We've got an integrator who protects one customer's site, a power station with rough ground all round it, against small drones. They want an unmanned tracked vehicle, driven over a radio link, to carry their radio set to exposed spots so nobody has to stand there. They fit the set themselves, so they must be able to take its units off without opening up the vehicle. We'd build 50 a year.

It carries 200 kg on top of its own weight and the radio set. With that load I want 8 km/h, 12 km on a charge, a long 12 degree ramp without overheating and a short 25 degree bank, where it also has to hold if the power goes. The set runs on 48 V, so run the drives on 48 V too, with 4 kW in total. It travels on a trailer with 2.2 m by 1.7 m of bed and 1.3 m of headroom, and mustn't weigh over 550 kg without the payload. Leave at least 140 mm under the hull. It lives outdoors in rain, mud and sun. Anyone beside it must be able to stop it, and we must be able to tow it when it's dead.

The radio set comes closed: one control unit (288 x 218 x 80 mm), two radio units (468 x 288 x 80), five aerials (40 mm across, 150 high) and a flat data terminal (310 x 180 x 46). The driving link has a panel antenna, 104 x 72 x 12 mm, which must sit at least 0.95 m up, turn 150 degrees each way and tilt from -15 to +50. We're a sheet-metal and welding shop with a few lathes and two welders, and there's no money for press tools or injection moulds. Parts and labour should stay under 30,000 euros without the radio set.

## Design

## What the ground asks of it

I budget 430 kg for the vehicle, but size everything for 7 kN laden. That is 200 kg of payload and up to 513 kg of vehicle. On soft ground I take a rolling resistance of 0.1.

The sprocket has 16 teeth at 50 mm pitch, so one turn moves the track 800 mm and the pull acts at 127 mm.

| Case, laden | Working | Needed per side | Available |
|---|---|---|---|
| 12° ramp | 7 kN x (0.208 + 0.098) = 2.14 kN | 136 N m | 150 N m rated |
| 25° bank | 7 kN x (0.423 + 0.091) = 3.59 kN | 229 N m | 300 N m peak |
| Turn on the spot, friction 0.7, contact 760 mm | 7,000 x 0.7 x 0.76 / 4 / 1.2 + 350 N | 143 N m | 150 N m rated |
| Hold on 25° | 7 kN x 0.423 = 2.96 kN | 188 N m | brake 10 x 25 = 250 N m |
| 8 km/h | 167 rpm x 25 | 4,170 rpm | 4,200 rpm |

## Layout: a closed tub under a shell that lifts off

| Choice | Taken | Alternative | Why it loses |
|---|---|---|---|
| Hull | Closed tub, separate shell on six rubber mounts | One box hull | Three equipment cases would have to come off to reach its electrics; the shell lifts off with them in place |
| Drive | Gearmotor directly on the sprocket shaft | Motor and chain | 300 N m on a 60 mm chain radius is 5 kN; it needs a tensioner, guard and oil |
| Road wheels | Four rocking bogies of two wheels | Eight fixed wheels | On a ridge one pair carries 7 kN, 3.5 kN a wheel; a pair of bogies gives 2.2 kN until it meets its stops |
| | | Eight sprung arms | Eight pivots to ream instead of four, and eight springs |
| Track | Bought belt with riveted steel channel | Our own moulded track | Needs a mould for a 2.9 m loop, which the price rules out |


The tracks are 230 mm wide with centres 1,200 mm apart. The shell is 1,900 x 1,500 mm, with its deck at 650 mm.

## Bogies that track tension can't lift

Each pivot stands 225 mm high, 90 mm from the end wheel and 160 mm from the inner one. The belt's pull passes close to it, so tension doesn't lift the end wheel. The bogie meets rubber at 6° and steel at 12°.

The pivot pin is 30 mm thick and stands out from its boss. With the whole weight on one pair of bogies in a skid turn, it sees 3.5 kN x 72 mm + 2.45 kN x 225 mm = 804 N m, or 305 MPa. That is beyond mild steel and too close for S355, so the pin is hardened 42CrMo4, which yields above 650 MPa. It runs in greased bronze bushes between seals and unscrews from outside.

The side walls' laser-cut holes place the pivot bosses. Bores and threads are finished in line after welding, so weld distortion doesn't reach the pins.

## Keeping the track on its teeth

A long M16 screw sets each idler arm for about 1 kN in the track. A captive spring holds the arm against the screw's nuts with 105 N/mm x 35 mm = 3.7 kN. The arm therefore gives way at 3.7 kN x 130 / 176 mm = 2.7 kN of track tension. The drive's peak is 300 / 0.127 = 2.4 kN and the brake's is 2.0 kN, so neither slackens the track, but a trapped stone can push the idler back.

Teeth push on steel clips in the belt, whose horns also guide the wheels. HDPE drums beside the toothed disc carry the belt, and steel sleeves take their bolts' clamping force.

## The drives

Each unit combines a 2 kW motor, a 25:1 reducer and a spring brake. It is 330 mm long, so two fit end to end in the 904 mm tub. One turned housing centres the motor, two 6207 bearings and the seal.

- Belt load at peak: 2 x 1 + 2.4 = 4.4 kN.
- Outer bearing: 4.4 x 144.5 / 73 = 8.7 kN, against about 15 kN static.
- Shaft, 35 mm: 4.4 kN x 71.5 mm gives 75 MPa in bending, and 300 N m gives 36 MPa in torsion. Together that is 97 MPa, and C45 yields at about 305 MPa. Fatigue at the shoulders, circlip groove and keyways is still to be worked out.

Two pull handles in the rear wall free the brakes for towing. The tow eyes are 10 mm S355: 7 kN over 346 mm² beside the hole is 20 MPa.

## The link antenna and the radio set

The antenna stands on a short mast at the front right corner, with its tilt axis 1,079 mm up. Both axes use self-locking worm gearmotors with absolute sensors, so they need neither brakes nor homing. Pan needs about 0.6 N m in a 25 m/s wind (12 N at 50 mm) and has 3.3. Tilt needs 0.2 kg x 9.81 x 18 mm = 0.04 N m and has 3.5. Leads pass through the hollow pan spindle.

The radio units go into bought polypropylene cases on rubber mounts. Four M6 bolts and the plugs release a case. The aerials stand under five plastic covers on the two large cases.

## Materials and processes at 50 a year

| Pieces | Material | Process | What it asks of the shape |
|---|---|---|---|
| Deck, nose, sides, fenders, ribs | S235, 2 and 3 mm | Laser, folding, welding | Straight folds, open flanges |
| Tub floor, skirts | S355, 2 mm | Laser, folding | The same |
| Cross members, frame and drive posts, beams | S355 tube | Sawing, drilling | Square ends |
| Pivot pins | 42CrMo4 | Turning, hardening, grinding, chroming | Run-outs for thread and wheel |
| Shafts, sprocket hubs | C45 | Turning, milling, broaching | Round steps; closed keyways in the shaft, a through one in the hub |
| Sprocket discs | Wear steel, 12 mm | Laser | Flat profile |
| Wheels and tyres | 6061-T6, natural rubber | Turning, then vulcanising | Plain rim lands |
| Cleats | S235 channel | Sawing, drilling | Constant section |
| Radomes, terminal cover | ASA | Thermoforming | Draft: 4° on domes, more elsewhere |
| Head housings, control box | PA12 | Powder printing | Steel sleeves under the head's long screws |
| Tray, fuse plate, tub lid | 5052-H32 | Laser, folding | Pressed-in nuts |

The plastic covers let radio waves through, which sheet metal wouldn't.

## Power, leads and stopping

A 48 V, 80 Ah battery feeds both motor controllers through a 150 A fuse, an isolator and a contactor. Its sixteen cells, about 130 x 37 x 171 mm each, stand in three rows of up to six, 390 x 222 mm, so they fit its 420 x 250 x 230 mm case. The radio set has its own 25 Ah battery. A converter makes 12 V for the control board, tub fans, camera and link antenna. Four stop buttons, the key switch and both brake-release switches lie in one loop; opening it cuts the drives and the deck supply and closes every brake that its handle doesn't hold free. The buttons stand at the nose, on the tail and on the outer face of the box on each fender; one on the tail alone would be 1.9 m from someone at the nose. Each side button's lead crosses the edge of the deck between two glands.

Four plugs of different sizes join shell and tub, so they can't be crossed. Leads run through grommets in the ribs. A filtered fan brings air into the tub and a second one lets it out.

## Building and servicing

1. Weld the tub, finish the pivot bores, paint.
2. Fit idler arms, bench-built drives, bogies and wheels.
3. Lay the open tracks round, pin and tension them.
4. Fit electrics and batteries; close the tub.
5. Lower the finished shell by four M10 lifting points; plug in and test the stop loop.
6. Fit mast, cases, radomes and skirts.

Fuses are behind a rear lid, and the inlet filter is under a deck hatch. Changing a battery means taking off the skirts and lifting the shell, a workshop job; in daily use both batteries charge in place.

## Check against the brief

- **200 kg payload:** to be tested. Pins and shafts have margin against yielding; the deck ribs' feet at the rubber mounts need a load test. Each foot is 2 mm sheet, bolted 35 mm from its web, so its bending must be worked out first and may call for a gusset. The cases leave only about 400 mm and 230 mm of clear deck between them, so a bulky load won't fit. The buyer must tell us the load's size; a bigger one means moving the cases.
- **8 km/h:** to be tested; 8.06 km/h at the motors' limit of 4,200 rpm leaves less than 1% in hand.
- **12 km laden:** to be tested on rough ground; the sum covers only level, straight running. 3.84 kWh x 0.9 x 0.8 = 9.95 MJ, and 700 N x 12 km takes 8.4 MJ, which keeps 15% for the 12 V supply, turns, climbs and softer ground than I assume. A 50 Ah battery would give 6.2 MJ, or about 9 km. Without payload it is about 20 km.
- **12° ramp:** to be tested, for pull and motor temperature. The sum gives 136 of 150 N m, but those 9% in hand rest on a guessed rolling resistance.
- **25° bank:** missed. Torque and brake suffice, but the unsprung hull is estimated to rear up at about 31° laden. Full drive on the bank gives 4.7 - 0.6 = 4.1 kN, and 7 kN x 0.906 x tan 31° = 3.8 kN lifts the nose. The bogies must stand further apart, by how much is to be worked out; over 50 mm more contact takes a turn on the spot past the rated 150 N m, so motor temperature in turns is to be tested too.
- **48 V, 4 kW:** met, two 2 kW motors on the 48 V battery, and 48 V for the radio set.
- **Trailer:** met, 1,978 x 1,514 x 1,160 mm over stop buttons and antenna hood, in 2,200 x 1,700 x 1,300 mm.
- **Under 550 kg:** to be weighed. The pieces add up to about 505 kg, over my 430 kg budget but within the load cases.
- **140 mm under the hull:** met, 158 mm below the drain valves. Outside the tracks the skirts hang lower, to about 100 mm; we must ask the buyer whether the limit holds there too.
- **Antenna:** met, 1.08 m, ±170°, -20 to +60°, against 0.95 m, ±150°, -15 to +50°. Toward the left rear it looks past the large cone, so link range there is to be tested.
- **Removable radio units, towing:** met by the case bolts, and by the rear eyes and brake handles.
- **Stopping by anyone beside it:** met; no point of the vehicle's outline lies more than 0.9 m from one of the four buttons. Brush can press them too, and someone must then walk up to reset them. They need guard collars that still let a hand in, which aren't in the model yet.
- **Rain, mud and sun:** to be tested.
- **30,000 euros:** not costed; parts and hours must be priced before release. Folded sheet, sawn tube, the bought belt, thermoformed covers and printed housings serve it.
- **Hard braking:** missed; the rear bogies are estimated to unload at about 0.6 g. Closing brakes and soft ground reach (4.0 + 0.7) / 7 = 0.67 g on the level. On the way down the bank they reach (4.0 + 0.6) / (7 x 0.906) = 0.73 of the weight on the tracks, more than the climb does, so this stop sets how far apart the bogies must stand.

The model that follows doesn't have the bogies further apart yet, and that holds up its release.

design.py (build123d, millimetres) builds the pieces and their assembly, and ends with product, the parts list, where each made piece names the folder of its shop programs. Its other words: bodies: what moves as one, the first standing still; joins: how the copies of a body hold; joints: a tree, each at 0 in the pose drawn; stops: copies that meet at the end of a range; couples: gears, screws, belts and cables; followers: pushed along until they touch; rolls: how it runs on the floor; springs: their two ends; cables: drawn only; order: each copy with the way it comes from, and how far; show: about six seconds of the product at work; along: threaded on before the wire is fixed; yearly: how many are made in a year; spec: the ratings, loads, sizes and flows of such a product; drives: what moves each axis; tools: tool points with their payload. Part 1 of 6:

FILE: design.py
"""AKR a skid-steered electric tracked carrier under a faceted steel shell, with three closed equipment cases, five radomes and a link mast.

x is across (the vehicle's left is +x), the nose is at -y, z is up from the ground."""

import math
from collections import defaultdict
from contextlib import contextmanager
from functools import cache

from build123d import *


def sin(degrees):
    return math.sin(math.radians(degrees))


def cos(degrees):
    return math.cos(math.radians(degrees))


def tan(degrees):
    return math.tan(math.radians(degrees))


# ---------------------------------------------------------------- Sizes

LENGTH, WIDTH, DECK_Z, CLEARANCE = 1900, 1500, 650, 160
SKIN, PLATE, THICK, HEAVY = 2, 3, 5, 12  # steel sheet and plate
ALU, ALU_BEND = 3, 4.5  # aluminium sheet and its inner bend radius
GAP = 0.1  # left at welded edges
RUBBER, SQUEEZED = 2, 1.7  # gasket sheet, free and fitted
FOAM, FOAM_FITTED = 6, 4
SPONGE, SPONGE_FITTED = 3, 2  # closed-cell gasket sheet, for light covers
CLEAR = {3: 3.4, 4: 4.5, 5: 5.5, 6: 6.6, 8: 9, 10: 11, 12: 13.5, 20: 20.5}  # clearance holes by thread
PITCH = {3: 0.5, 4: 0.7, 5: 0.8, 6: 1, 8: 1.25, 10: 1.5, 12: 1.75, 16: 2, 20: 2.5}
CLINCH = {4: (5.4, 7.9, 2), 5: (6.4, 8.7, 2), 6: (8.7, 11, 4)}  # self-clinching nuts: hole, body, height
WELD_NUT_HOLE = 10.5  # DIN 929 M8

# Shell: a five-sided nose, two side walls and a tail round a flat deck
FRONT, REAR, HULL_X, NOSE_Z = -LENGTH / 2, LENGTH / 2, 470, 352
NOSE_HALF, FACET_END, CHEEK_END = 225, (370, -850), (HULL_X, -545)
NOSE = [(-CHEEK_END[0], CHEEK_END[1]), (-FACET_END[0], FACET_END[1]), (-NOSE_HALF, FRONT), (NOSE_HALF, FRONT), FACET_END, CHEEK_END]
TAIL_CORNER = 100
TAIL = [(HULL_X, REAR - TAIL_CORNER), (HULL_X - TAIL_CORNER, REAR), (TAIL_CORNER - HULL_X, REAR), (-HULL_X, REAR - TAIL_CORNER)]
STRIP, STRIP_ALONG = (92, 32), 0.17  # rubbing strip at the foot of each cheek
HANDLE_Z, HANDLE_SPAN = 538, 150
CAMERA_Z, CAMERA_BOLTS, TAPPED_T = 370, [(-22, 327), (22, 327)], 8  # plate that takes M8 threads
FRONT_HOLES, CHEEK_HOLE = [(s * x, z) for s in (1, -1) for x, z in ((20, 586), (115, 586), (115, 517))], (0.63, 621)  # spare fixing holes; along the cheek, height
CORNER = 8  # on free corners of sheet

# Fenders rise toward the rear; each starts in a guard of two facets and ends in a sloping plate
FENDER_START, FENDER_SLOPE, FENDER_LENGTH, FENDER_X = (-620, 539), 9, 1110, 745
FENDER = Plane((0, *FENDER_START), x_dir=(1, 0, 0), z_dir=(0, -sin(FENDER_SLOPE), cos(FENDER_SLOPE)))  # underside
GUARD_FOLD, GUARD_OUTER, GUARD_INNER = 41, 80, 203
CHIN_FOLD, CHIN_TIP, CHIN_HEEL = 42, (188, 101), 31
FLAP_FOLD, FLAP_LENGTH = 72, 326
SKIRT_X, SKIRT_FLANGE, SKIRT_BOLT_X = WIDTH / 2, 26, 732
SKIRT_TOP_BOLTS, SKIRT_REAR_BOLTS = (40, 380, 720, 1070), (60, 280)
SKIRT_TIP, SKIRT_LIP, SKIRT_HEEL = (-668, 478), (-491, 434), [(588, 255), (420, 130)]
TUCK_Y, TUCK_Z, TUCK_FOLD, SLIT = -83, (108, 490), 5, 5  # the lower front is slit off and tucked in
TUCK_EDGE = [(322, 400), (246, 400), (-8, 235)]  # up and forward from the foot of its fold
BOX_X = 718  # outer face of the steps and rear boxes
STEP_Y, STEP_Z, STEP_SIDE = -570, 600, 220
BOX_Y, BOX_Z, BOX_SIZE, BOX_RIM, BOX_LID_DROP = 368, 760, (246, 176), 28, 18
BOX_SCREWS = [(x, y) for x in (-103, 103) for y in (-68, 68)]
BOX_STOP = (-34, -40)  # a stop button on each box's outer face, and its lead's gland opposite: y and z from the middle of the box's top
FACE_PLATE, FACE_X, FACE_ZS, FACE_SCREWS = (224, 42), 595, (573, 708), [(x, z) for x in (-102, 102) for z in (-13, 13)]  # on the fronts of steps and boxes
RAIL, RAIL_WALL, RAIL_Y, RAIL_LENGTH, RAIL_RISE, RAIL_POSTS = 25, 2, -556, 770, 52, (-165, 185)
RAIL_X = HULL_X + RAIL / 2 + 2

# Tub and frame
TUB_X, TUB_FRONT, TUB_REAR, TUB_TOP, FLOOR = 455, -560, 730, 490, 2
TUB_IN, TUB_RIM, FLOOR_Z = TUB_X - PLATE, TUB_TOP - PLATE, CLEARANCE + FLOOR
TUB = [(TUB_FRONT, TUB_RIM), (TUB_FRONT, 330), (-400, CLEARANCE), (TUB_REAR, CLEARANCE), (TUB_REAR, TUB_RIM)]
HATCH, HATCH_Y, HATCH_LAP = (730, 1170), 105, 27
HATCH_SCREWS = [(s * (HATCH[0] + HATCH_LAP) / 2, HATCH_Y + y) for s in (1, -1) for y in (-540, -325, -110, 110, 325, 540)]
HATCH_SCREWS += [(x, HATCH_Y + s * (HATCH[1] + HATCH_LAP) / 2) for s in (1, -1) for x in (-270, 0, 270)]
UPSTAND, LID_SEAL, LID_LIP, LID_BEND = 15, (12, 8, 5), 18, 3  # a foam seal in the lid sits on the upstand's edge: width, free, fitted
LID_POST, LID_POST_TAP = (-PLATE, (7.8, 0), (12, UPSTAND + LID_SEAL[2])), (6, 13, 17)  # the lid is screwed down hard on these, outside the seal
PORTHOLE, PORTHOLE_LAP, REAR_PORTHOLE_Z = (300, 130), 20, 255  # service openings in the deck, the tub's lid and its rear wall
PORTHOLE_SCREWS = [(x, s * (PORTHOLE[1] + PORTHOLE_LAP) / 2) for s in (1, -1) for x in (-160, -55, 55, 160)]
PLUG_PORT_Y, INLET_Y = -545, -325  # the openings over the shell's plugs, and over the air inlet and the control box
DECK_HATCH, DECK_HATCH_LAP = (352, 176), 24  # the fan's lid and all its bolts lie inside this opening
DECK_HATCH_SCREWS = [(s * x, e * y) for s in (1, -1) for e in (1, -1) for x, y in ((110, (DECK_HATCH[1] + DECK_HATCH_LAP) / 2), ((DECK_HATCH[0] + DECK_HATCH_LAP) / 2, 60))]
FRAME, CROSS, FRAME_WALL, DRIVE_POST_Y = 40, 50, 2, 610  # square tube of posts and of cross members
BEAM_W, BEAM_H, BEAM_WALL = 40, 60, 2
BEAM_X = TUB_X + BEAM_W  # outer face of both beams
GROMMET_HOLE, GROMMET_ROOM = 20, 26  # a grommet's hole, and what clears its flange
MOUNT_X, MOUNT_YS, MOUNT = 420, (-450, 70, 570), (50, 50, 10, 28, 10)  # shell mounts: diameter, height, thread, stud, tapped depth
RIB_Z, RIB_FOOT, RIB_HOLES, PLUG_HOLE = TUB_TOP + MOUNT[1], 70, 8, 25
LEAD_Z = (RIB_Z + DECK_Z - SKIN) / 2  # leads pass the ribs at this height
LIFT_PLATE = 50  # four M10 eye bolts go into these to hoist the shell; in use plain bolts close the holes
LIFT_POINTS = [(s * (HULL_X - SKIN - GAP - LIFT_PLATE / 2), y + (RIB_FOOT + LIFT_PLATE) / 2) for s in (1, -1) for y in MOUNT_YS[::2]]
TOW_Z, TOW_T = 260, 10
SOCKET_Y, SOCKET_XS = -532, {"head": -100, "stop": 0, "camera": 50, "deck": 100}
SOCKET_DS = {"head": 24, "stop": 12, "camera": 16, "deck": 20, "charge": 28}  # each circuit has a shell size of its own
SOCKET_D = SOCKET_DS["deck"]
ISOLATOR_X, CHARGE_X, ISOLATOR_Z, PANEL_Z, STOP_X, KEY_X, PANEL_HOLE = -265, 265, 240, 595, -100, 0, 22.3
NOSE_STOP_Z, STOP_PROUD = 520, 39  # height of the nose's stop button; how far every stop button stands out
TUB_FAN, TUB_FAN_HOLES, TUB_FAN_Z, FILTER = (120, 38), 105, 420, (125, 11)  # air comes in under the deck's hatch and leaves under the tail
DRAIN_YS = (-300, 85, 550)  # one in each bay of the floor

# Tracks: steel channel cleats riveted to a belt that a hinge pin closes
TRACK_X, TRACK_W, BELT_T, TRACK_PITCH, CLEATS = 600, 230, 12, 50, 58
CLEAT_W, CLEAT_H, CLEAT_T, RIVET_Y, RIVET_HOLE = 25, 12, 2.5, 85, 6.2
# A hardened steel clip is crimped round each bridge between two windows: the teeth push on it, and its two horns guide the wheels
WINDOW, HORN, HORN_Y = (23, 16), (26, 14, 22, 10), 14  # horn: foot, tip, height, width
JOINT_CLEAT, JOINT_PIN_D, JOINT_PIN_OFF = 10, 5, 8
WHEEL_R, WHEEL_W, TYRE_W, TYRE_T, TYRE_LIP = 100, 100, 27, 14, (2, 10)  # a lip of rubber faces the horns: thickness, depth
WHEEL_Z = CLEAT_H + BELT_T + WHEEL_R
IDLER = (-445, 360)
# Each bogie's pivot stands high and near its end wheel, so the belt's pull passes within 30 mm of it: tension doesn't lift that wheel, and rocking
# changes the belt's path by 8 mm at most
BOGIE_YS, BOGIE_ARMS, PIVOT_Z, BOGIE_SWING = (-205, 375), (90, 160), 225, 12  # arms: to the end wheel, to the inner wheel
SPROCKET, SPROCKET_TEETH, TOOTH = (455, 385), 16, (19, 15, 11)  # tooth: foot, tip, height; its flanks are too steep to lift a clip
SPROCKET_R = SPROCKET_TEETH * TRACK_PITCH / (2 * math.pi) - BELT_T / 2
ROLLER_R, ROLLER_YS = 55, (-150, 150)

# Wheel hubs and bogies
WHEEL_BEARING, WHEEL_SEAT, HUB_HALF, RING_L, RIM_T = (20, 28.6, 47, 14), 46.98, 30, 25, 5  # 6204-2RS: bore, inner ring, outside, width; its seat is N7
CHEEK_X, FORK_PLAY, AXLE_HOLE = HUB_HALF + RING_L, 0.1, 12.3  # from the track's middle to the inside of a bogie plate
# Each pivot is a hard-chromed pin in two greased bronze bushes between seals; it is screwed tight into a boss that is reamed after welding, and comes out from outside
PIN_D, PIN_PLAY, PIN_HEAD, PIN_HEX = 30, 0.06, (42, 6), (24, 14)  # head: diameter, thickness; hexagon: across flats, length
BUSH, PIVOT_SEAL, THRUST_WASHER, END_PLAY = (PIN_D, 34, 20), (PIN_D, 37, 4), (PIN_D, 42, 2), 0.3  # bore, outside, length
PIVOT_TUBE, PIVOT_NECK, BOGIE_TUBE_L, SEAL_SEAT, NIPPLE_IN = 45, 42, 140, PIVOT_SEAL[2] + 0.5, 40  # the grease nipple stands that far from the outer end
BOSS_D, BOSS_L, BOSS_HOLE, BOSS_OFF, PIN_DEPTH, PLUG_WELDS = 44, 155, 44.3, 50, 70, (25, 95)  # the walls' holes place the bosses; beams and brackets go onto them
CROSS_YS, CROSS_Z, BRACKET_X = (BOGIE_YS[0] + BOSS_OFF, BOGIE_YS[1] - BOSS_OFF), FLOOR_Z + CROSS / 2, 380
BUFFER_D, BUFFER_H, BUFFER_X, BUFFER_Y = 40, 20, 502, 72
BUFFER, BUFFER_SEAT, STOP_BAR = (8, 23), (461, 524, 44), (16, 55)  # its stud; its seat on the beam: from, to, width; the steel stop: square, length
BUFFER_Z, STOP_BAR_Y = PIVOT_Z + BEAM_H / 2 + TAPPED_T, BUFFER_Y + (BUFFER_SEAT[2] + STOP_BAR[0]) / 2
WING_Z = (BEAM_H / 2 + STOP_BAR[0] + (STOP_BAR_Y + STOP_BAR[0] / 2) * tan(BOGIE_SWING)) * cos(BOGIE_SWING)  # a wing meets rubber at half swing, and steel at full swing
WING_HALF, WING_L, WING_T, WING_BEND = 104, 44, 8, 15
TRACK_BEAM_L, ROLLER_BEAM_YS, ROLLER_BEAM_Z, STUB_HOLE = 820, (-270, 190), 428, 25

# Tensioners: a long screw sets each idler's arm, for 1 kN in the track, and carries the recoil spring, which holds the arm against its front nuts.
# The arm gives way only above 2.7 kN in the track: the drive's peak pulls 2.4 kN, the brake 2 kN
ARM_PIVOT, ARM_RECOIL, ARM_X, ARM_T, ARM_TUBE_L, IDLER_HOLE = (-415, 230), 9, 529, 15, 80, 30
LUG_X, LUG_SIZE, LUG_SLOT = (TUB_X + ARM_X) / 2, (22, 24), (28, 18)  # the spring's axis; how far a lug reaches beyond it and below it; the screw's way through the arm's lug
SPRING = dict(wire=11, outer=65, active_coils=9, free_length=199, fitted_length=164)  # 105 N/mm, 3.7 kN as fitted
SEAT_FLANGE, SEAT_SPIGOT, SEAT_BORE, STEM_D, STEM_BORE = 6, (SPRING["outer"] - 2 * SPRING["wire"] - 1, 12), 30, 36, 28
TENSION, TENSION_SCREW_L, THIN_NUT = (-20, 15), 300, 8  # travel of the screw
SPRING_FROM = IDLER[0] + ARM_T / 2 + SEAT_FLANGE
SPRING_TO = SPRING_FROM + SPRING["fitted_length"]
TENSION_LUG_Y = SPRING_TO + SEAT_FLANGE + 2 * THIN_NUT - TENSION[0] + ARM_T / 2
RECOILED = Vector(ARM_PIVOT) + (Vector(SPRING_FROM + SEAT_SPIGOT[1], IDLER[1]) - Vector(ARM_PIVOT)).rotate(Axis.Z, -ARM_RECOIL)  # the tip of the arm's seat
STEM_L = round(SPRING_TO - RECOILED.X - (IDLER[1] + STEM_D / 2 - 0.5 - RECOILED.Y) * tan(ARM_RECOIL), 1)  # the rear seat's stem meets it there

# Track drives: a gearmotor on a bearing housing, built on the bench and pushed into the tub from outside
REDUCTION, MOTOR_X, MOTOR_PCD, REDUCER_L, STATOR_L, BRAKE_L = 25, 440, 110, 130, 150, 50
DRIVE_HOLE, DRIVE_FLANGE, DRIVE_PCD, DRIVE_BOLTS, DRIVE_PLATE_Z = 140, 180, 160, 6, 290
DRIVE_BEARING, DRIVE_BEARING_XS = (35, 46.9, 72, 17), (447, 520)  # 6207-2RS
SEAL, SHAFT_D, KEY, KEY_L, KEY_XS = (45, 72, 8), 35, (10, 8, 5, 3.3), 50, (413, 578)  # key DIN 6885: width, height, depth in shaft and hub
HOUSING_END, SHAFT_FROM, SHAFT_TO = 547, 385, TRACK_X + HEAVY / 2 + 1
COLLAR = (DRIVE_BEARING_XS[1] + DRIVE_BEARING[3], HOUSING_END + 2)  # the seal's land, between outer bearing and hub
HUB_PILOT, HUB_FLANGE, HUB_PCD, HUB_BOLTS, END_WASHER = 60, (118, 14), 96, 6, (44, 6)
DRUM_WEB, DRUM_PCD, DRUM_BOLTS = 26, 166, 4  # a drum on each side of the toothed disc carries the belt
DRUM_SLEEVE, PILOT_T = (14, 8.4), 6  # the drums are centred on the hub's flange and on a ring, and their bolts clamp steel sleeves: outside, bore
LEVER_R, LEVER_T, LEVER_ANGLE, RELEASE_Z, RELEASE_PULL = 60, 6, -100, 365, 20  # a wire from each brake's lever to a locking handle in the rear wall
RELEASE_X = MOTOR_X - REDUCER_L - STATOR_L - BRAKE_L - LEVER_T / 2

# Equipment on the tray
TRAY_HALF, TRAY_YS, TONGUE_HALF, TRAY_T, TRAY_EDGE = 344, (-385, 360, 505), 101, 4, 20
TRAY_Z = FLOOR_Z + CROSS + 1.5  # on the heads of its rivet nuts
TRAY_TOP = TRAY_Z + TRAY_T
STOP_HOLES, STOP_H = 110, 25  # the battery stops share two of the tray's screws
TRAY_SCREWS = [(x, y) for y in CROSS_YS for x in (-260, -STOP_HOLES, STOP_HOLES, 260)]
BATTERY_H, BATTERY_Y, BATTERY_Z = 230, sum(BOGIE_YS) / 2, TRAY_TOP + FOAM_FITTED
MAIN_BATTERY, DECK_BATTERY = (250, 420), (150, 420)
PACK_HALF = (MAIN_BATTERY[0] + DECK_BATTERY[0]) / 2
STOP_Y, PAD, PAD_YS = MAIN_BATTERY[1] / 2 + FOAM_FITTED, (350, 20), (-180, 0, 180)
STRAP_YS, STRAP_W, STRAP_FOOT, STRAP_HALF = (BATTERY_Y - 110, BATTERY_Y + 110), 30, 30, PACK_HALF + FOAM_FITTED
STRAP_PAD = (80, STRAP_W - 2)
STRAP_SCREWS = [(s * (PACK_HALF + 20), y) for y in STRAP_YS for s in (1, -1)]
EAR = 4  # thickness of the units' fixing ears
UNITS = {  # where each stands, and its fixing holes
    "Motor controller": ([(290, 170), (-290, 170)], [(x, y) for x in (-35, 35) for y in (-100, 100)]),
    "Charge diode": ([(-48, 480), (48, 480)], [(-32, 0), (32, 0)]),
    "Contactor": ([(-50, 415), (50, 415)], [(-42, 0), (42, 0)]),
    "Converter": ([(-290, -50)], [(0, -70), (0, 70)]),
    "Link modem": ([(290, -50)], [(0, -70), (0, 70)]),
}
FUSE_Y, FUSE_PLATE, FUSE_XS = 655, (172, 202, 96), {"traction": -75, "charge": -25, "auxiliary": 25, "deck": 75}  # behind the rear opening; plate: legs, toes, height
FUSE_HOLES, FUSE_PLATE_BOLTS = [(-32, 0), (32, 0)], [(x, z) for x in (-189, 189) for z in (-30, 30)]
FOOT = (25, 20, 6, 18, 6)  # small rubber mounts: diameter, height, thread, stud, tapped depth
CONTROL_Y, CONTROL_SIZE, CONTROL_WALL = -320, (200, 120, 48), 3
CONTROL_Z = TRAY_TOP + FOOT[1]
CONTROL_FEET = [(x, y) for x in (-112, 112) for y in (-40, 40)]
CONTROL_SCREWS = [(x, y) for x in (-92, 92) for y in (-52, 52)]
BOARD, BOARD_T, BOARD_Z, BOARD_Y = (160, 70), 1.6, 10, -15
BOARD_HOLES = [(x, -30) for x in (-74, 0, 74)] + [(x, 18) for x in (-74, -25, 34, 74)]
PORTS = {"supply": -66, "head": -41, "stop": -16, "release": -3, "main coil": 10, "deck coil": 23, "bus": 40, "link": 60}  # the board's headers, by x
PORT_Z = BOARD_Z + BOARD_T + 5

# Deck load: closed cases on rubber mounts and racks
RACK_W, RACK_T, RACK_LAP, RACK_SINK = 40, 5, 32, 13.6
CASE_Z = DECK_Z + RACK_T + FOOT[1]
SMALL_CASE = dict(w=380, d=285, corner=32, base=121, lid=58, feet=(130, 95), latch=(130, 64, 65, 155), handle=(168, 8, 97), ribs=(-72, -36, 0, 36, 72))
LARGE_CASE = dict(w=610, d=380, corner=55, base=104, lid=85, feet=(220, 130), latch=(182, 80, 57, 164), handle=(176, 6, 92), ribs=(-110, -85, 85, 110))
CASES = [(-782, SMALL_CASE), (-15, LARGE_CASE), (630, LARGE_CASE)]
CASE_WALL, CASE_BAND, CASE_RIB = 4, 5, 15  # a case's latch is (x, width, from, to), its handle (width, from, to)
BASE_RIB_Y, BROW_RIB_XS, BROW = 62, (-21, 0, 21), (102, 149)  # beside a large case's fan; on the front of the small case's lid; the shield over its handle: from, to
HASP_R, HASP_IN, GRIP_RIBS = 10, 8, (14, 7)  # padlock eyes on the small case's front corners; ribs on a handle's grip: pitch, count
FAN, FAN_HOLES, FAN_Z, CASE_SOCKETS = (80, 25), 71.5, 54, [(-1, 68), (-1, 30), (1, 54)]
MODULE_H, MODULE_PLATE = 80, 2  # closed radio units
CASE_TOP = CASE_Z + LARGE_CASE["base"] + LARGE_CASE["lid"]
RACK_BOLTS = [(s * (case["w"] / 2 + RACK_LAP), y + e * case["feet"][1]) for y, case in CASES for e in (-1, 1) for s in (-1, 1)]
COVER, COVER_Y, COVER_DRAFT, COVER_WALL = (366, 230, 48), 26, 16, 2.3  # over the flat terminal on the front case
COVER_SCREWS, COVER_DRAIN = [(x, y) for x in (-130, 130) for y in (-70, 70)], 1  # the rim stands just off the lid
LARGE_CONE, SMALL_CONE, CONE_WALL, CONE_TIP = (282, 84, 250), (222, 84, 208), 2.8, 14  # base, top, height
DOME_R, DOME_H, DOME_FLANGE, DOME_WALL, DOME_PCD = 160, 180, 175, 2.6, 336
RADOME_SCREWS, TAB_W, TAB_L = 6, 20, 22
PEDESTAL_D, PEDESTAL_H, PEDESTAL_BORE, PEDESTAL_PCD, PEDESTAL_OFF = 70, 11, GROMMET_ROOM, 50, 45
RADOME_Z = CASE_TOP + SQUEEZED + PEDESTAL_H
RADOMES = [("Large cone", 0, -165, 90, 1), ("Small cone", 266, 135, 225, 1), ("Small cone", -266, 135, 315, 1),
           ("Dome", 195, 775, 270, 2), ("Dome", -195, 775, 270, 2)]  # x, y, the way to its pedestal, its case
AERIAL, AERIAL_EARS = (40, 150), 36
DECK_GLANDS = {"head": (-430, SOCKET_Y), "deck": (385, -300), "left stop": (425, BOX_Y + BOX_STOP[0]), "right stop": (-425, BOX_Y + BOX_STOP[0])}

# Mast and head, on the step at the front right
MAST, LEG_D, LEG_WALL, MAST_TOP, CAP_T = (-598, -460), 20, 2, 868, 6
LEGS = [(x, y) for x in (-78, 78) for y in (-64, 64)]
MAST_PLATE, MAST_BOLTS = (194, 176), [(x, y) for x in (-40, 40) for y in (-40, 40)]
HEAD_LEAD, TIE_ZS = 7, (765, 805)
HEAD_BOX, HEAD_WALL, HEAD_ZS = (186, 172), 3, (897, 978, 1012)  # floor of the box, foot and top of its collar
COLLAR_SIZE, COLLAR_TOP_T, HEAD_SCREW_Z, HEAD_GLAND_Z = (206, 194), 8, 990, 948
HEAD_STUD_XS, HEAD_STUD_YS, COLLAR_RIBS = (-54, 0, 54), (-39, -13, 13, 39), (64, 40)  # small heads under the collar's rim; how far apart its ribs are, in front and at the sides
HEAD_VENT = (40, 945, 14)  # a blind boss on each side: y, z, diameter
GASKET_STOPS = {4: 9, 6: 14}  # by thread: bosses and pillars that the screws draw down on, so that the foam is squeezed by a third
# The head's four screws clamp steel only: a pillar through the box, and on it a flanged sleeve whose O-ring presses the collar down
PILLAR, HEAD_SLEEVE, SLEEVE_FLANGE = (GASKET_STOPS[6], 7, HEAD_ZS[1] - MAST_TOP), (10, 6.4), (15, 2)  # outside, bore, length; flange: diameter, thickness
HEAD_O_RING, HEAD_PLAY = (10, 2, 1.6), 0.6  # bore, cord, as squeezed; room for the nylon to grow and shrink
COLLAR_SEAT_Z = HEAD_SCREW_Z - SLEEVE_FLANGE[1] - HEAD_O_RING[2]
TABLE_Z = HEAD_ZS[2] + 6
HOOD_Z, HOOD_H, HOOD_W, HOOD_YS, WEDGE_W = TABLE_Z + ALU, 139, 200, (-95, -36, 94), 176
HOOD_SCREWS, HOOD_LUG = [(-96, -84), (96, -84), (-75, 102), (75, 102)], 9
# Pan and tilt drives
PAN_BEARING, PAN_HOUSING_L, PAN_PCD, SPINDLE_PCD, SPINDLE_BORE = (25, 28.8, 37, 7), 25, 62, 46, 16  # 6805
PAN_MODULE, PAN_TEETH, PAN_PINION_TEETH, GEAR_W, GEAR_Z = 1.5, 35, 35, 8, 971  # one to one, so the motor's angle sensor reads the pan angle
PAN_MOTOR = PAN_MODULE * (PAN_TEETH + PAN_PINION_TEETH) / 2 * cos(45)  # its x and y
PAN_MOTOR_Z, PAN_PLATE_SCREWS = 961, [(-35, 68), (30, 72), (62, -2)]
WORM_SHAFT, WORM_HOLES = 8, [(x, y) for x in (-35, 13) for y in (-15, 15)]  # worm gearmotor 58 x 40
TILT = (-50, -10, HOOD_Z + 58)  # the tilt motor's face on its axis, from the mast's middle
PANEL, PANEL_X, PANEL_AHEAD, PANEL_SCREWS = (104, 72, 12), 62, 12, (40, 90)
PAN_STOP, PAN_STOP_R, TILT_STOPS = 173, 69, (-22, 62)  # screw heads meet lugs here; the controller keeps to 170, and to -20 and 60
PAN_SEAL, CROSS_PIN_Z = (55, 63, 5), 11  # a spring pin crosses the tilt shaft here
SPRING_PIN_D, SPRING_PIN_L, SPRING_PIN_WALL, SPRING_PIN_CHAMFER, SPRING_PIN_SLOT = 3, 24, 0.6, 0.6, 0.36  # ISO 8752

# Turned pieces: where each starts on its axis, then (diameter, where that step ends)
WHEEL_D, ROLLER_D, SHOULDER = 2 * (WHEEL_R - TYRE_T), 2 * ROLLER_R - 0.2, HUB_HALF - WHEEL_BEARING[3]
HUB_SEATS = ((WHEEL_SEAT, 0.1 - SHOULDER), (41, SHOULDER - 0.1), (WHEEL_SEAT, HUB_HALF))  # the outer rings float 0.2
WHEEL_OUT, ROLLER_OUT = [(-WHEEL_W / 2, (d, WHEEL_W / 2)) for d in (WHEEL_D, ROLLER_D)]
WHEEL_BORE, ROLLER_BORE = [(-WHEEL_W / 2, (d - 2 * RIM_T, -HUB_HALF), *HUB_SEATS, (d - 2 * RIM_T, WHEEL_W / 2)) for d in (WHEEL_D, ROLLER_D)]
WHEEL_GROOVE = (62, -24, 24)
SPACER_D, SPACER_BORE, JOURNAL_D = 27, 20.5, 19.99  # a slip fit for the 6204
SPACER_OUT, SPACER_IN = (-SHOULDER, (SPACER_D, -3), (40.4, 3), (SPACER_D, SHOULDER)), (-SHOULDER, (SPACER_BORE, SHOULDER))  # its collar keeps it on the axis
WHEEL_AXLE = (0.2 - CHEEK_X, (JOURNAL_D, -SHOULDER), (SPACER_D, SHOULDER), (JOURNAL_D, CHEEK_X - 0.2))
WHEEL_IN, NUT_X = TRACK_X - HUB_HALF, TRACK_X + CHEEK_X
JOURNAL, JOURNAL_RELIEF = ((SPACER_D, WHEEL_IN), (JOURNAL_D, NUT_X + 27)), (16.5, NUT_X - 3.5, NUT_X + 0.5)  # it ends in M20
ROLLER_AXLE = (TUB_X, (STUB_HOLE - 0.2, BEAM_X), (32, WHEEL_IN - 5), *JOURNAL)
IDLER_AXLE = (ARM_X + 4, (IDLER_HOLE - 0.3, ARM_X + ARM_T), (39, WHEEL_IN - 5), *JOURNAL)
BOGIE_TUBE_OUT = (-BOGIE_TUBE_L / 2, (PIVOT_NECK, -CHEEK_X - FORK_PLAY), (PIVOT_TUBE, CHEEK_X + FORK_PLAY), (PIVOT_NECK, BOGIE_TUBE_L / 2))
ARM_TUBE_END = ARM_X + ARM_T + 5
ARM_TUBE_OUT = (ARM_TUBE_END - ARM_TUBE_L, (PIVOT_TUBE, ARM_X), (PIVOT_NECK, ARM_TUBE_END))
THRUST, PIN_NOSE, PIN_THREAD = THRUST_WASHER[2] + END_PLAY, (27, 6), 24  # the nose stands on the floor of its boss, and ends in M16
BOGIE_MOUTH, IDLER_MOUTH = TRACK_X - BOGIE_TUBE_L / 2 - THRUST, ARM_TUBE_OUT[0] - THRUST  # the outer faces of the bosses
BOSS_OUT, BOSS_BORE = (-BOSS_L, (BOSS_D, 0)), (-BOSS_L, (36, -PIN_DEPTH - PIN_THREAD - 1), (16, -PIN_DEPTH), (PIN_D - 0.5, 4.5 - PIN_DEPTH), (PIN_D, 0))
BOGIE_PIN, IDLER_PIN = [(-PIN_DEPTH - PIN_THREAD, (16, -PIN_DEPTH), (PIN_NOSE[0], PIN_NOSE[1] - PIN_DEPTH), (PIN_D - PIN_PLAY, head), (PIN_HEAD[0], head + PIN_HEAD[1]),
                         (28, head + PIN_HEAD[1] + neck + PIN_HEX[1])) for head, neck in ((BOGIE_TUBE_L + 2 * THRUST, 16), (ARM_TUBE_L + 2 * THRUST, 0))]  # from the mouth
PIN_TAP = (6, 20, 24)  # for the buffer that keeps the skirt off the track: thread, its depth, drilled depth
PIN_RELIEF, WHEEL_RELIEF = (13, -PIN_DEPTH - 3, -PIN_DEPTH), (PIN_D - 0.8, 1.1)  # run-outs for the thread, and under the head for the grinding wheel: diameter, width
ARM_SEAT = (-SEAT_FLANGE, (SPRING["outer"], 0), SEAT_SPIGOT)
SPRING_SEAT, SPRING_SEAT_BORE = (*ARM_SEAT, (STEM_D, STEM_L)), (-SEAT_FLANGE, (16.5, 20), (STEM_BORE, STEM_L))
SLEEVE_OUT = (HEAD_ZS[1] - HEAD_SCREW_Z, (HEAD_SLEEVE[0], -SLEEVE_FLANGE[1]), (SLEEVE_FLANGE[0], 0))
SHAFT_GROOVES = [(33, DRIVE_BEARING_XS[0] - 1.6, DRIVE_BEARING_XS[0]),  # DIN 471 35 x 1.5
                 (SHAFT_D - 1, DRIVE_BEARING_XS[0] + DRIVE_BEARING[3] + 1, DRIVE_BEARING_XS[1] - 1)]
DRIVE_SHAFT = (SHAFT_FROM, (SHAFT_D - 0.02, SHAFT_GROOVES[0][1]), (SHAFT_D + 0.01, COLLAR[0]), (SEAL[0], COLLAR[1]), (SHAFT_D - 0.02, SHAFT_TO))  # seats k6
END_TAP = (12, 28, 36)  # M12 in the ends of shaft and axles: thread, its depth, drilled depth
DRIVE_SEAT, FLANGE_X = DRIVE_BEARING[2] - 0.01, TUB_X + HEAVY  # K7; the motor's pilot, both bearings and the seal share this bore
HOUSING_OUT = (MOTOR_X, (DRIVE_HOLE - 0.4, TUB_X), (DRIVE_FLANGE, FLANGE_X), (88, HOUSING_END))
HOUSING_BORE = (MOTOR_X, (DRIVE_SEAT, DRIVE_BEARING_XS[0] + DRIVE_BEARING[3]), (65, DRIVE_BEARING_XS[1]), (DRIVE_SEAT, HOUSING_END))
HUB_FACE, DISC_X = COLLAR[1], TRACK_X - HEAVY / 2
HUB_OUT = (HUB_FACE, (HUB_PILOT + 4, DISC_X - HUB_FLANGE[1]), (HUB_FLANGE[0], DISC_X), (HUB_PILOT - 0.3, DISC_X + HEAVY + PILOT_T))
HUB_BORE = (HUB_FACE, (SHAFT_D, SHAFT_TO + 1), (END_WASHER[0] + 2, HUB_OUT[-1][1]))
DRUM_W = (WHEEL_W - HEAVY) / 2
DRUM_OUT, DRUM_BORE = (0, (192, WHEEL_GROOVE[2] - HEAVY / 2), (round(2 * SPROCKET_R - 0.2, 1), DRUM_W)), (0, (HUB_FLANGE[0] + 0.3, 10), (140, DRUM_WEB), (204, DRUM_W))
PAN_HOUSING_OUT = (-PAN_HOUSING_L, (46, -COLLAR_TOP_T - 7), (74, -COLLAR_TOP_T), (46, 0))
PAN_SEAT = PAN_BEARING[2] - 0.02  # N7
PAN_HOUSING_BORE = (-PAN_HOUSING_L, (PAN_SEAT, PAN_BEARING[3] - PAN_HOUSING_L), (33, -PAN_BEARING[3]), (PAN_SEAT, 0))
GEAR_DROP = GEAR_Z - HEAD_ZS[2]
SPINDLE_OUT = (GEAR_DROP - 4, (24.99, 0), (28, 1), (PAN_SEAL[0], TABLE_Z - HEAD_ZS[2]))
CLIP_GROOVE = (23.9, GEAR_DROP - 1.3, GEAR_DROP)  # DIN 471 25 x 1.2
GEAR_L = -PAN_HOUSING_L - GEAR_DROP
GEAR_OUT = (0, (PAN_MODULE * (PAN_TEETH + 2), GEAR_W), (38, GEAR_L - 1), (28, GEAR_L))
PINION_OUT = (-6, (22, 0), (PAN_MODULE * (PAN_PINION_TEETH + 2), GEAR_W))
GEAR_SCREW_Z, PINION_SCREW_Z, PAN_PINION_TURN = GEAR_W + 3.5, -3, 270 / PAN_PINION_TEETH
PAN_SPACER = (28, 25.1, PAN_HOUSING_L - 2 * PAN_BEARING[3])


# ---------------------------------------------------------------- Shapes that many pieces share

LOW, HIGH = (Align.CENTER, Align.CENTER, Align.MIN), (Align.CENTER, Align.CENTER, Align.MAX)


def inset(points, by):
    """The line that runs to the left of a polyline."""
    pts = [Vector(p) for p in points]
    lefts = [Vector(0, 0, 1).cross(b - a).normalized() for a, b in zip(pts, pts[1:])]
    moved = [p + (m + n) * (by / (1 + m.dot(n))) for p, m, n in zip(pts, lefts[:1] + lefts, lefts + lefts[-1:])]
    return [(p.X, p.Y) for p in moved]


def bent_section(points, t, radius=None):
    """End view of a folded strip: one skin runs through the points, the other to their left."""
    r, pts = radius or t, [Vector(p) for p in points]
    left = [(b - a).cross(c - b).Z > 0 for a, b, c in zip(pts, pts[1:], pts[2:])]
    other = inset(points, t)
    with BuildSketch() as section:
        with BuildLine():
            FilletPolyline(*points, radius=[r + t * turn for turn in left])
            FilletPolyline(*other, radius=[r + t * (not turn) for turn in left])
            Line(points[0], other[0])
            Line(points[-1], other[-1])
        make_face()
    return section.sketch


def hinge_line(flat, a, b, angle, t, radius=None):
    """The axis of a fold along a to b, at the rim of a flat that lies to the right of that line; a positive angle folds up."""
    r, start, end = radius or t, flat.from_local_coords(a), flat.from_local_coords(b)
    return Axis(start + flat.z_dir * (t + r if angle > 0 else -r), (end - start) * math.copysign(1, angle))


def beyond(flat, a, b, angle, t, radius=None):
    """The plane of the flange behind that fold: x runs from a to b, y away from the fold."""
    start, end = flat.from_local_coords(a), flat.from_local_coords(b)
    corner = Vertex(start).rotate(axis := hinge_line(flat, a, b, angle, t, radius), abs(angle))
    return Plane(Vector(corner), x_dir=end - start, z_dir=flat.z_dir.rotate(Axis((0, 0, 0), axis.direction), abs(angle)))


def fold(flat, a, b, angle, t, radius=None):
    """Adds that fold to the piece, and gives the plane of its flange."""
    rim = [flat.from_local_coords((*p, z)) for p, z in ((a, 0), (b, 0), (b, t), (a, t))]
    add(Solid.revolve(Face(Wire.make_polygon(rim)), abs(angle), hinge_line(flat, a, b, angle, t, radius)))
    return beyond(flat, a, b, angle, t, radius)


def contour(steps, edge, inside=False):
    """(radius, z) along a stepped outside or bore, with its corners chamfered."""
    way, z, rows = -1 if inside else 1, steps[0], steps[1:]
    points = []
    for k, (d, end) in enumerate(rows):
        rises = [edge if j in (-1, len(rows)) else min(edge, way * (d - rows[j][0]) / 2) for j in (k - 1, k + 1)]
        first, last = [min(c, (end - z) / 3) if c > 0.1 else 0 for c in rises]
        points += [(d / 2 - way * first, z)] * bool(first) + [(d / 2, z + first), (d / 2, end - last)] + [(d / 2 - way * last, end)] * bool(last)
        z = end
    return points


def half_section(outside, bore=None, grooves=(), edge=0.5):
    """What is revolved about z to give a turned piece."""
    outer = contour(outside, edge)
    inner = contour(bore, edge, inside=True) if bore else [(0, outer[0][1]), (0, outer[-1][1])]
    with BuildSketch(Plane.XZ) as section:
        Polygon(*outer, *inner[::-1], align=None)
        for d, start, end in grooves:
            with Locations((d / 2, start)):
                Rectangle(WHEEL_R, end - start, align=Align.MIN, mode=Mode.SUBTRACT)
    return section.sketch


def tube(d, bore, length):
    """Outside and bore of a plain ring."""
    return (0, (d, length)), (0, (bore, length))


def drill_steps(bore):
    """Takes a stepped bore with square corners out of the piece."""
    for start, (d, end) in zip((bore[0], *[end for _, end in bore[1:]]), bore[1:]):
        rod(d, start, end, Mode.SUBTRACT)


def polar(pcd, count, start=0):
    return [(pcd / 2 * cos(start + 360 * k / count), pcd / 2 * sin(start + 360 * k / count)) for k in range(count)]


def square(side, centre=(0, 0)):
    return [(centre[0] + x * side / 2, centre[1] + y * side / 2) for x in (-1, 1) for y in (-1, 1)]


def seat(at, way, x=None):
    """A place whose z points that way."""
    return Plane(at, x_dir=x, z_dir=way).location


def axial(side, x, y, z, turn=90):
    """A place on a cross axle: z points outboard, x stands at that angle from the rear."""
    return seat((side * x, y, z), (side, 0, 0), (0, cos(turn), sin(turn)))


def fender_z(y):
    """Height of a fender's upper face."""
    return FENDER_START[1] + SKIN / cos(FENDER_SLOPE) + (y - FENDER_START[0]) * tan(FENDER_SLOPE)


def cheek_x(y):
    return FACET_END[0] + (y - FACET_END[1]) * (CHEEK_END[0] - FACET_END[0]) / (CHEEK_END[1] - FACET_END[1])


def wall_seat(a, b, along, z):
    """A place on the outside of the nose between two of its corners: z points out, x up."""
    run = Vector(b) - Vector(a)
    return seat(Vector(*a, z) + run * along, run.cross(Vector(0, 0, 1)), (0, 0, 1))


FLAP_LINE = ((HULL_X + GAP, FENDER_LENGTH), (FENDER_X, FENDER_LENGTH))
FLAP = beyond(FENDER, *FLAP_LINE, -FLAP_FOLD, SKIN)
SKIRT_SEATS = [FENDER.location * Pos(SKIRT_BOLT_X, y) for y in SKIRT_TOP_BOLTS] + [FLAP.location * Pos(SKIRT_BOLT_X - HULL_X - GAP, y) for y in SKIRT_REAR_BOLTS]
HANDLE_SEATS = [wall_seat(*NOSE[k:k + 2], 0.5, HANDLE_Z) for k in (1, 3)]

REAR_PORTHOLE = seat((0, TUB_REAR, REAR_PORTHOLE_Z), (0, 1, 0), (1, 0, 0))
OUTLET = seat((0, TUB_REAR, TUB_FAN_Z), (0, 1, 0), (1, 0, 0))

# The belt runs round sprocket, idler and the end road wheels: (y, z, radius), and the way its outside faces on leaving each
LOOP = [(*SPROCKET, SPROCKET_R), (*IDLER, WHEEL_R), (BOGIE_YS[0] - BOGIE_ARMS[0], WHEEL_Z, WHEEL_R), (BOGIE_YS[1] + BOGIE_ARMS[0], WHEEL_Z, WHEEL_R)]
LEAVES = [math.degrees(math.atan2(b[1] - a[1], b[0] - a[0]) - math.acos((a[2] - b[2]) / math.dist(a[:2], b[:2]))) for a, b in zip(LOOP, LOOP[1:] + LOOP[:1])]


def on_wheel(k, angle, out=0):
    y, z, r = LOOP[k % len(LOOP)]
    return y + (r + out) * cos(angle), z + (r + out) * sin(angle)


def belt_line(out):
    """The closed line that far outside the belt's inner face."""
    with BuildLine() as line:
        for k, leave in enumerate(LEAVES):
            wrap = (leave - LEAVES[k - 1]) % 360
            ThreePointArc(*[on_wheel(k, leave - wrap * part, out) for part in (1, 0.5, 0)])
            Line(on_wheel(k, leave, out), on_wheel(k + 1, leave, out))
    return Wire(line.edges())


@cache
def stations(half=0):
    """A place at each cleat (half = 0.5: at each window), in the middle of the belt's thickness, with z outward."""
    line = belt_line(BELT_T / 2)
    first = line.param_at_point(on_wheel(0, 45, BELT_T / 2))  # a window lies on this tooth
    shares = [(first + (k + 0.5 + half) / CLEATS) % 1 for k in range(CLEATS)]
    return [seat(line @ u, (line % u).cross(Vector(0, 0, 1)), line % u) for u in shares]


def roller_z(y):
    """A return roller just carries the upper run."""
    y0, z0 = on_wheel(0, LEAVES[0], -ROLLER_R)
    return z0 - (y - y0) / tan(LEAVES[0])


# ---------------------------------------------------------------- Tub and frame

def fan_opening():
    with BuildSketch(mode=Mode.PRIVATE) as opening:
        Circle(TUB_FAN[0] / 2 - 3)
        with Locations(*square(TUB_FAN_HOLES)):
            Circle(2.6)
    return opening.sketch


def make_tub_floor():
    with BuildPart() as floor:
        extrude(Plane.YZ * bent_section(TUB, FLOOR), TUB_IN, both=True)
        with BuildSketch(Plane(REAR_PORTHOLE)):
            add(porthole(0))
            with Locations(*FUSE_PLATE_BOLTS):
                Circle(CLEAR[6] / 2)
        extrude(amount=-FLOOR, mode=Mode.SUBTRACT)
        for x, z, d in ((ISOLATOR_X, ISOLATOR_Z, PANEL_HOLE), (CHARGE_X, ISOLATOR_Z, SOCKET_DS["charge"] + 0.3), (RELEASE_X, RELEASE_Z, 16.3), (-RELEASE_X, RELEASE_Z, 16.3)):
            with Locations(seat((x, TUB_REAR, z), (0, 1, 0))):
                Hole(d / 2, FLOOR)
        extrude(OUTLET * fan_opening(), -FLOOR, mode=Mode.SUBTRACT)
        with Locations(*[(0, y, FLOOR_Z) for y in DRAIN_YS]):
            Hole(GROMMET_HOLE / 2, FLOOR)
    return floor.part


def drive_opening(bolt_hole):
    with BuildSketch(mode=Mode.PRIVATE) as opening:
        with Locations(SPROCKET):
            Circle(DRIVE_HOLE / 2)
            with Locations(*polar(DRIVE_PCD, DRIVE_BOLTS, 30)):
                Circle(bolt_hole / 2)
    return opening.sketch


def make_tub_wall():
    with BuildPart() as wall:
        with BuildSketch(Plane.YZ):
            Polygon(*TUB, align=None)
            add(drive_opening(CLEAR[8]), mode=Mode.SUBTRACT)
            with Locations(ARM_PIVOT, *[(y, PIVOT_Z) for y in BOGIE_YS]):
                Circle(BOSS_HOLE / 2, mode=Mode.SUBTRACT)
        extrude(amount=PLATE / 2, both=True)
    return wall.part


def make_tub_top():
    with BuildPart() as top:
        with BuildSketch():
            with Locations((0, (TUB_FRONT + TUB_REAR) / 2)):
                RectangleRounded(2 * TUB_X, TUB_REAR - TUB_FRONT, 3)
            with Locations((0, HATCH_Y)):
                RectangleRounded(*HATCH, 20, mode=Mode.SUBTRACT)
            with Locations(*HATCH_SCREWS):
                Circle(LID_POST[1][0] / 2 + 0.1, mode=Mode.SUBTRACT)
            with Locations(*[(s * MOUNT_X, y) for s in (1, -1) for y in MOUNT_YS]):
                Circle(CLEAR[10] / 2, mode=Mode.SUBTRACT)
            for name, x in SOCKET_XS.items():
                with Locations((x, SOCKET_Y)):
                    Circle(SOCKET_DS[name] / 2 + 0.15, mode=Mode.SUBTRACT)
        extrude(amount=PLATE)
    return top.part


UPSTAND_LS = {"Hatch side": HATCH[1] + 2 * PLATE, "Hatch end": HATCH[0]}


def upstand(length):
    """Flat bar on edge, seal-welded round the hatch."""
    with BuildPart() as bar:
        Box(length, PLATE, UPSTAND)
    return bar.part


def make_hatch_side():
    return upstand(UPSTAND_LS["Hatch side"])


def make_hatch_end():
    return upstand(UPSTAND_LS["Hatch end"])


def make_lid_post():
    with BuildPart() as post:
        revolve(half_section(LID_POST), Axis.Z)
        with Locations((0, 0, LID_POST[-1][1])):
            blind_tap(*LID_POST_TAP)
    return post.part


def porthole(y, size=PORTHOLE, screws=PORTHOLE_SCREWS):
    """A service opening, with the holes of its clinch nuts."""
    with BuildSketch(mode=Mode.PRIVATE) as opening:
        with Locations((0, y)):
            RectangleRounded(*size, 15)
            with Locations(*screws):
                Circle(CLINCH[6][0] / 2)
    return opening.sketch


def service_sheet(t, opening, size=PORTHOLE, lap=PORTHOLE_LAP, screws=PORTHOLE_SCREWS):
    with BuildPart() as sheet:
        with BuildSketch():
            RectangleRounded(*[side + 2 * lap for side in size], lap / 2)
            if opening:
                RectangleRounded(*size, 20, mode=Mode.SUBTRACT)
            with Locations(*screws):
                Circle(CLEAR[6] / 2, mode=Mode.SUBTRACT)
        extrude(amount=t)
    return sheet.part


def make_tub_lid():
    """Its rim is folded down over the upstand; its upper face is at z = 0."""
    with BuildPart() as lid:
        add(pan([size + 2 * HATCH_LAP for size in HATCH], lambda y: LID_LIP, [(x, y - HATCH_Y) for x, y in HATCH_SCREWS], CLEAR[6], radius=LID_BEND))
        extrude(porthole(INLET_Y - HATCH_Y), -SKIN, mode=Mode.SUBTRACT)
    return lid.part


def make_tub_gasket():
    with BuildPart() as gasket:
        with BuildSketch():
            RectangleRounded(*[size + PLATE + LID_SEAL[0] - 1 for size in HATCH], 3)
            RectangleRounded(*[size + PLATE - LID_SEAL[0] - 1 for size in HATCH], 3, mode=Mode.SUBTRACT)
        extrude(amount=LID_SEAL[1])
    return gasket.part


def make_service_lid():
    return service_sheet(SKIN, opening=False)


def make_service_gasket():
    return service_sheet(SPONGE, opening=True)


def make_fan_lid():
    """Closes the opening in the tub's lid, and carries the inlet fan and its filter."""
    with BuildPart() as lid:
        add(make_service_lid())
        extrude(fan_opening(), SKIN, mode=Mode.SUBTRACT)
    return lid.part


def make_deck_lid():
    return service_sheet(SKIN, False, DECK_HATCH, DECK_HATCH_LAP, DECK_HATCH_SCREWS)


def make_deck_gasket():
    return service_sheet(SPONGE, True, DECK_HATCH, DECK_HATCH_LAP, DECK_HATCH_SCREWS)


def box_section(w, h, wall):
    with BuildSketch() as section:
        RectangleRounded(w, h, 2 * wall)
        RectangleRounded(w - 2 * wall, h - 2 * wall, wall, mode=Mode.SUBTRACT)
    return section.sketch


CROSS_L, DRIVE_POST_L, RIVET_NUT_HOLE, PLUG_WELD_D = 2 * TUB_IN, TUB_RIM - FLOOR_Z, 9, 16
POST_L = DRIVE_POST_L - CROSS
CROSS_HOLES, CROSS_PLUGS = sorted({x for x, _ in TRAY_SCREWS}), [s * (TUB_IN - x) for s in (1, -1) for x in PLUG_WELDS]
PLUG_SIDES, BOSS_ASIDE = [(-1, 0), (0, -1)], (CROSS - BOSS_D) / 2 - FRAME_WALL - GAP


def make_cross_member():
    with BuildPart() as member:
        extrude(Plane.YZ * box_section(CROSS, CROSS, FRAME_WALL), CROSS_L / 2, both=True)
        with Locations(*[(x, 0, CROSS / 2) for x in CROSS_HOLES]):
            Hole(RIVET_NUT_HOLE / 2, 2 * FRAME_WALL)
    return member.part


def make_idler_member():
    """A boss lies loose in each end, in the corner of the front and lower walls, and is plug-welded to both; the tube's seam is on top."""
    with BuildPart() as member:
        extrude(Plane.YZ * box_section(CROSS, CROSS, FRAME_WALL), CROSS_L / 2, both=True)
        with Locations(*[seat((x, y * CROSS / 2, z * CROSS / 2), (0, y, z)) for y, z in PLUG_SIDES for x in CROSS_PLUGS]):
            Hole(PLUG_WELD_D / 2, 2 * FRAME_WALL)
    return member.part


def make_pivot_boss():
    """Its mouth lies on z = 0; bore and thread are finished in line after welding."""
    with BuildPart() as boss:
        revolve(half_section(BOSS_OUT), Axis.Z)
        drill_steps(BOSS_BORE)
    return boss.part


def make_boss_bracket():
    """About the boss's axis; it holds the boss's inner end, and lies against the side and top of the cross member on +y."""
    rim, side, top = BOSS_HOLE / 2 + 10, BOSS_OFF - CROSS / 2 - GAP, FLOOR_Z + CROSS + GAP - PIVOT_Z
    foot, far = top - CROSS + 8, BOSS_OFF + CROSS / 2 - 2 * FRAME_WALL
    with BuildPart() as bracket:
        with BuildSketch(Plane.YZ) as outline:
            Polygon((0, foot), (side, foot), (side, top), (far, top), (far, top + 10), (rim / 2, rim), (-rim, rim), (-rim, -rim / 2), align=None)
            fillet([v for v in outline.vertices() if v.X < rim / 2 + 1 and v.Y > foot + 1], 20)
            Circle(BOSS_HOLE / 2, mode=Mode.SUBTRACT)
        extrude(amount=THICK / 2, both=True)
    return bracket.part


def frame_post(length):
    with BuildPart() as post:
        extrude(box_section(FRAME, FRAME, FRAME_WALL), length)
        with Locations(seat((0, FRAME / 2, FRAME), (0, 1, 0))):  # vent
            Hole(3, 2 * FRAME_WALL)
    return post.part


def make_frame_post():
    return frame_post(POST_L)

def make_drive_post():
    return frame_post(DRIVE_POST_L)


TRACK_BEAM_Y, ROLLER_BEAM_Y, ROLLER_BEAM_L = sum(BOGIE_YS) / 2, sum(ROLLER_BEAM_YS) / 2, ROLLER_BEAM_YS[1] - ROLLER_BEAM_YS[0]
BEAM_HOLE = BOSS_D + 0.5
PIN_HOLES = [(y - TRACK_BEAM_Y, GAP - (BEAM_HOLE - BOSS_D) / 2) for y in BOGIE_YS]  # the beam hangs on its two bosses
AXLE_HOLES = [(y - ROLLER_BEAM_Y, roller_z(y) - ROLLER_BEAM_Z) for y in ROLLER_YS]


def beam(length, stubs, d):
    with BuildPart() as part:
        extrude(Plane.XZ * box_section(BEAM_W, BEAM_H, BEAM_WALL), length / 2, both=True)
        with BuildSketch(Plane.YZ):
            with Locations(*stubs):
                Circle(d / 2)
        extrude(amount=BEAM_W, both=True, mode=Mode.SUBTRACT)
    return part.part


def make_track_beam():
    return beam(TRACK_BEAM_L, PIN_HOLES, BEAM_HOLE)


def make_buffer_seat():
    start, end, wide = BUFFER_SEAT
    with BuildPart() as plate:
        with BuildSketch():
            with Locations(((start + end) / 2 - BUFFER_X, 0)):
                RectangleRounded(end - start, wide, CORNER)
            Circle(BUFFER[0] / 2, mode=Mode.SUBTRACT)
        extrude(amount=TAPPED_T)
    return plate.part


def make_bogie_stop():
    with BuildPart() as bar:
        Box(STOP_BAR[1], STOP_BAR[0], STOP_BAR[0])
    return bar.part


def make_roller_beam():
    return beam(ROLLER_BEAM_L, AXLE_HOLES, STUB_HOLE)


def make_tow_eye():
    """Welded flat on the side wall as far as the drive post, so a rope pulls along the wall."""
    tail = DRIVE_POST_Y - FRAME / 2 - TUB_REAR
    with BuildPart() as eye:
        with BuildSketch(Plane.YZ) as outline:
            Polygon((tail, -18), (0, -38), (85, -30), (85, 30), (0, 38), (tail, 18), align=None)
            fillet(outline.vertices().group_by(Axis.X)[-1], 28)
            fillet(outline.vertices().group_by(Axis.X)[0], 12)
            with Locations((50, 0)):
                Circle(16, mode=Mode.SUBTRACT)
        extrude(amount=TOW_T / 2, both=True)
    return eye.part


def make_drive_plate():
    """Doubles the wall from post to post, and takes the bolts of the bearing housing."""
    front, back = CROSS_YS[1] + FRAME / 2, DRIVE_POST_Y - FRAME / 2
    with BuildPart() as plate:
        with BuildSketch(Plane.YZ):
            with Locations((front, DRIVE_PLATE_Z)):
                Rectangle(back - front, TUB_RIM - DRIVE_PLATE_Z, align=Align.MIN)
            add(drive_opening(8), mode=Mode.SUBTRACT)
        extrude(amount=TAPPED_T / 2, both=True)
    return plate.part


def other_hand(part):
    with BuildPart() as mirrored:
        add(mirror(part, Plane.YZ, mode=Mode.PRIVATE))
    return mirrored.part


# ---------------------------------------------------------------- Running gear

def make_cleat():
    with BuildPart() as cleat:
        with BuildSketch(Plane.YZ):
            Rectangle(CLEAT_W, CLEAT_H, align=(Align.CENTER, Align.MIN))
            with Locations((0, CLEAT_T)):
                Rectangle(CLEAT_W - 2 * CLEAT_T, CLEAT_H, align=(Align.CENTER, Align.MIN), mode=Mode.SUBTRACT)
        extrude(amount=TRACK_W / 2, both=True)
        with Locations((-RIVET_Y, 0), (RIVET_Y, 0)):
            Hole(RIVET_HOLE / 2)
    return cleat.part


def make_wheel():
    with BuildPart() as wheel:
        revolve(half_section(WHEEL_OUT, WHEEL_BORE, [WHEEL_GROOVE], 1), Axis.Z)
    return wheel.part


def make_tyre():
    """Vulcanised onto the blasted and primed rim; drawn where it lies on the wheel."""
    lip, deep = TYRE_LIP
    inner, rim = WHEEL_GROOVE[2] - lip, WHEEL_D / 2
    with BuildPart() as tyre:
        with BuildSketch(Plane.XZ) as section:
            Polygon((rim - deep, inner), (WHEEL_R, inner), (WHEEL_R, inner + TYRE_W), (rim, inner + TYRE_W), (rim, inner + lip), (rim - deep, inner + lip), align=None)
            fillet(section.vertices().group_by(Axis.X)[-1], 3)
        revolve(axis=Axis.Z)
    return tyre.part


def make_return_roller():
    with BuildPart() as roller:
        revolve(half_section(ROLLER_OUT, ROLLER_BORE, [WHEEL_GROOVE], 1), Axis.Z)
    return roller.part


def ring(d, bore, length, edge=0.5):
    with BuildPart() as part:
        revolve(half_section(*tube(d, bore, length), edge=edge), Axis.Z)
    return part.part


def make_bearing_spacer():
    with BuildPart() as spacer:
        revolve(half_section(SPACER_OUT, SPACER_IN, edge=0.8), Axis.Z)
    return spacer.part


def make_distance_ring():
    return ring(SPACER_D, SPACER_BORE, RING_L, edge=0.8)


def make_wheel_axle():
    with BuildPart() as axle:
        revolve(half_section(WHEEL_AXLE), Axis.Z)
        with Locations(seat((0, 0, WHEEL_AXLE[0]), (0, 0, -1)), Pos(0, 0, WHEEL_AXLE[-1][1])):
            blind_tap(*END_TAP)
    return axle.part


def bush_seat(outside):
    """Reamed in line after welding, with a seat for a seal at each end."""
    start, end = outside[0], outside[-1][1]
    return start, (PIVOT_SEAL[1], start + SEAL_SEAT), (BUSH[1], end - SEAL_SEAT), (PIVOT_SEAL[1], end)


def nipple_seat(outside):
    return seat((PIVOT_TUBE / 2, 0, outside[-1][1] - NIPPLE_IN), (1, 0, 0))


def pivot_tube(outside):
    """The plates stand against its shoulders; the room between its bushes holds the grease."""
    with BuildPart() as part:
        revolve(half_section(outside, bush_seat(outside)), Axis.Z)
        with Locations(nipple_seat(outside)):
            Hole(3, PIVOT_TUBE / 4)
    return part.part


def make_bogie_tube():
    return pivot_tube(BOGIE_TUBE_OUT)


def make_idler_tube():
    return pivot_tube(ARM_TUBE_OUT)


def blind_tap(size, depth, drilled):
    Cylinder(size / 2, depth, align=HIGH, mode=Mode.SUBTRACT)
    Cylinder((size - PITCH[size]) / 2, drilled, align=HIGH, mode=Mode.SUBTRACT)


def stub(steps, relief):
    with BuildPart() as part:
        revolve(half_section(steps, grooves=[relief], edge=1), Axis.Z)
    return part.part


def pin_grooves(steps):
    head = steps[3][1]
    return [PIN_RELIEF, (WHEEL_RELIEF[0], head - WHEEL_RELIEF[1], head)]


def pivot_pin(steps):
    with BuildPart() as pin:
        revolve(half_section(steps, grooves=pin_grooves(steps), edge=1), Axis.Z)
        with BuildSketch(Plane.XY.offset(steps[-1][1])):
            Circle(PIN_HEAD[0] / 2)
            RegularPolygon(PIN_HEX[0] / 2, 6, major_radius=False, mode=Mode.SUBTRACT)
        extrude(amount=-PIN_HEX[1], mode=Mode.SUBTRACT)
    return pin.part


def make_bogie_pin():
    with BuildPart() as pin:
        add(pivot_pin(BOGIE_PIN))
        with Locations((0, 0, BOGIE_PIN[-1][1])):
            blind_tap(*PIN_TAP)
    return pin.part


def make_idler_pin():
    return pivot_pin(IDLER_PIN)


def make_roller_axle():
    return stub(ROLLER_AXLE, JOURNAL_RELIEF)
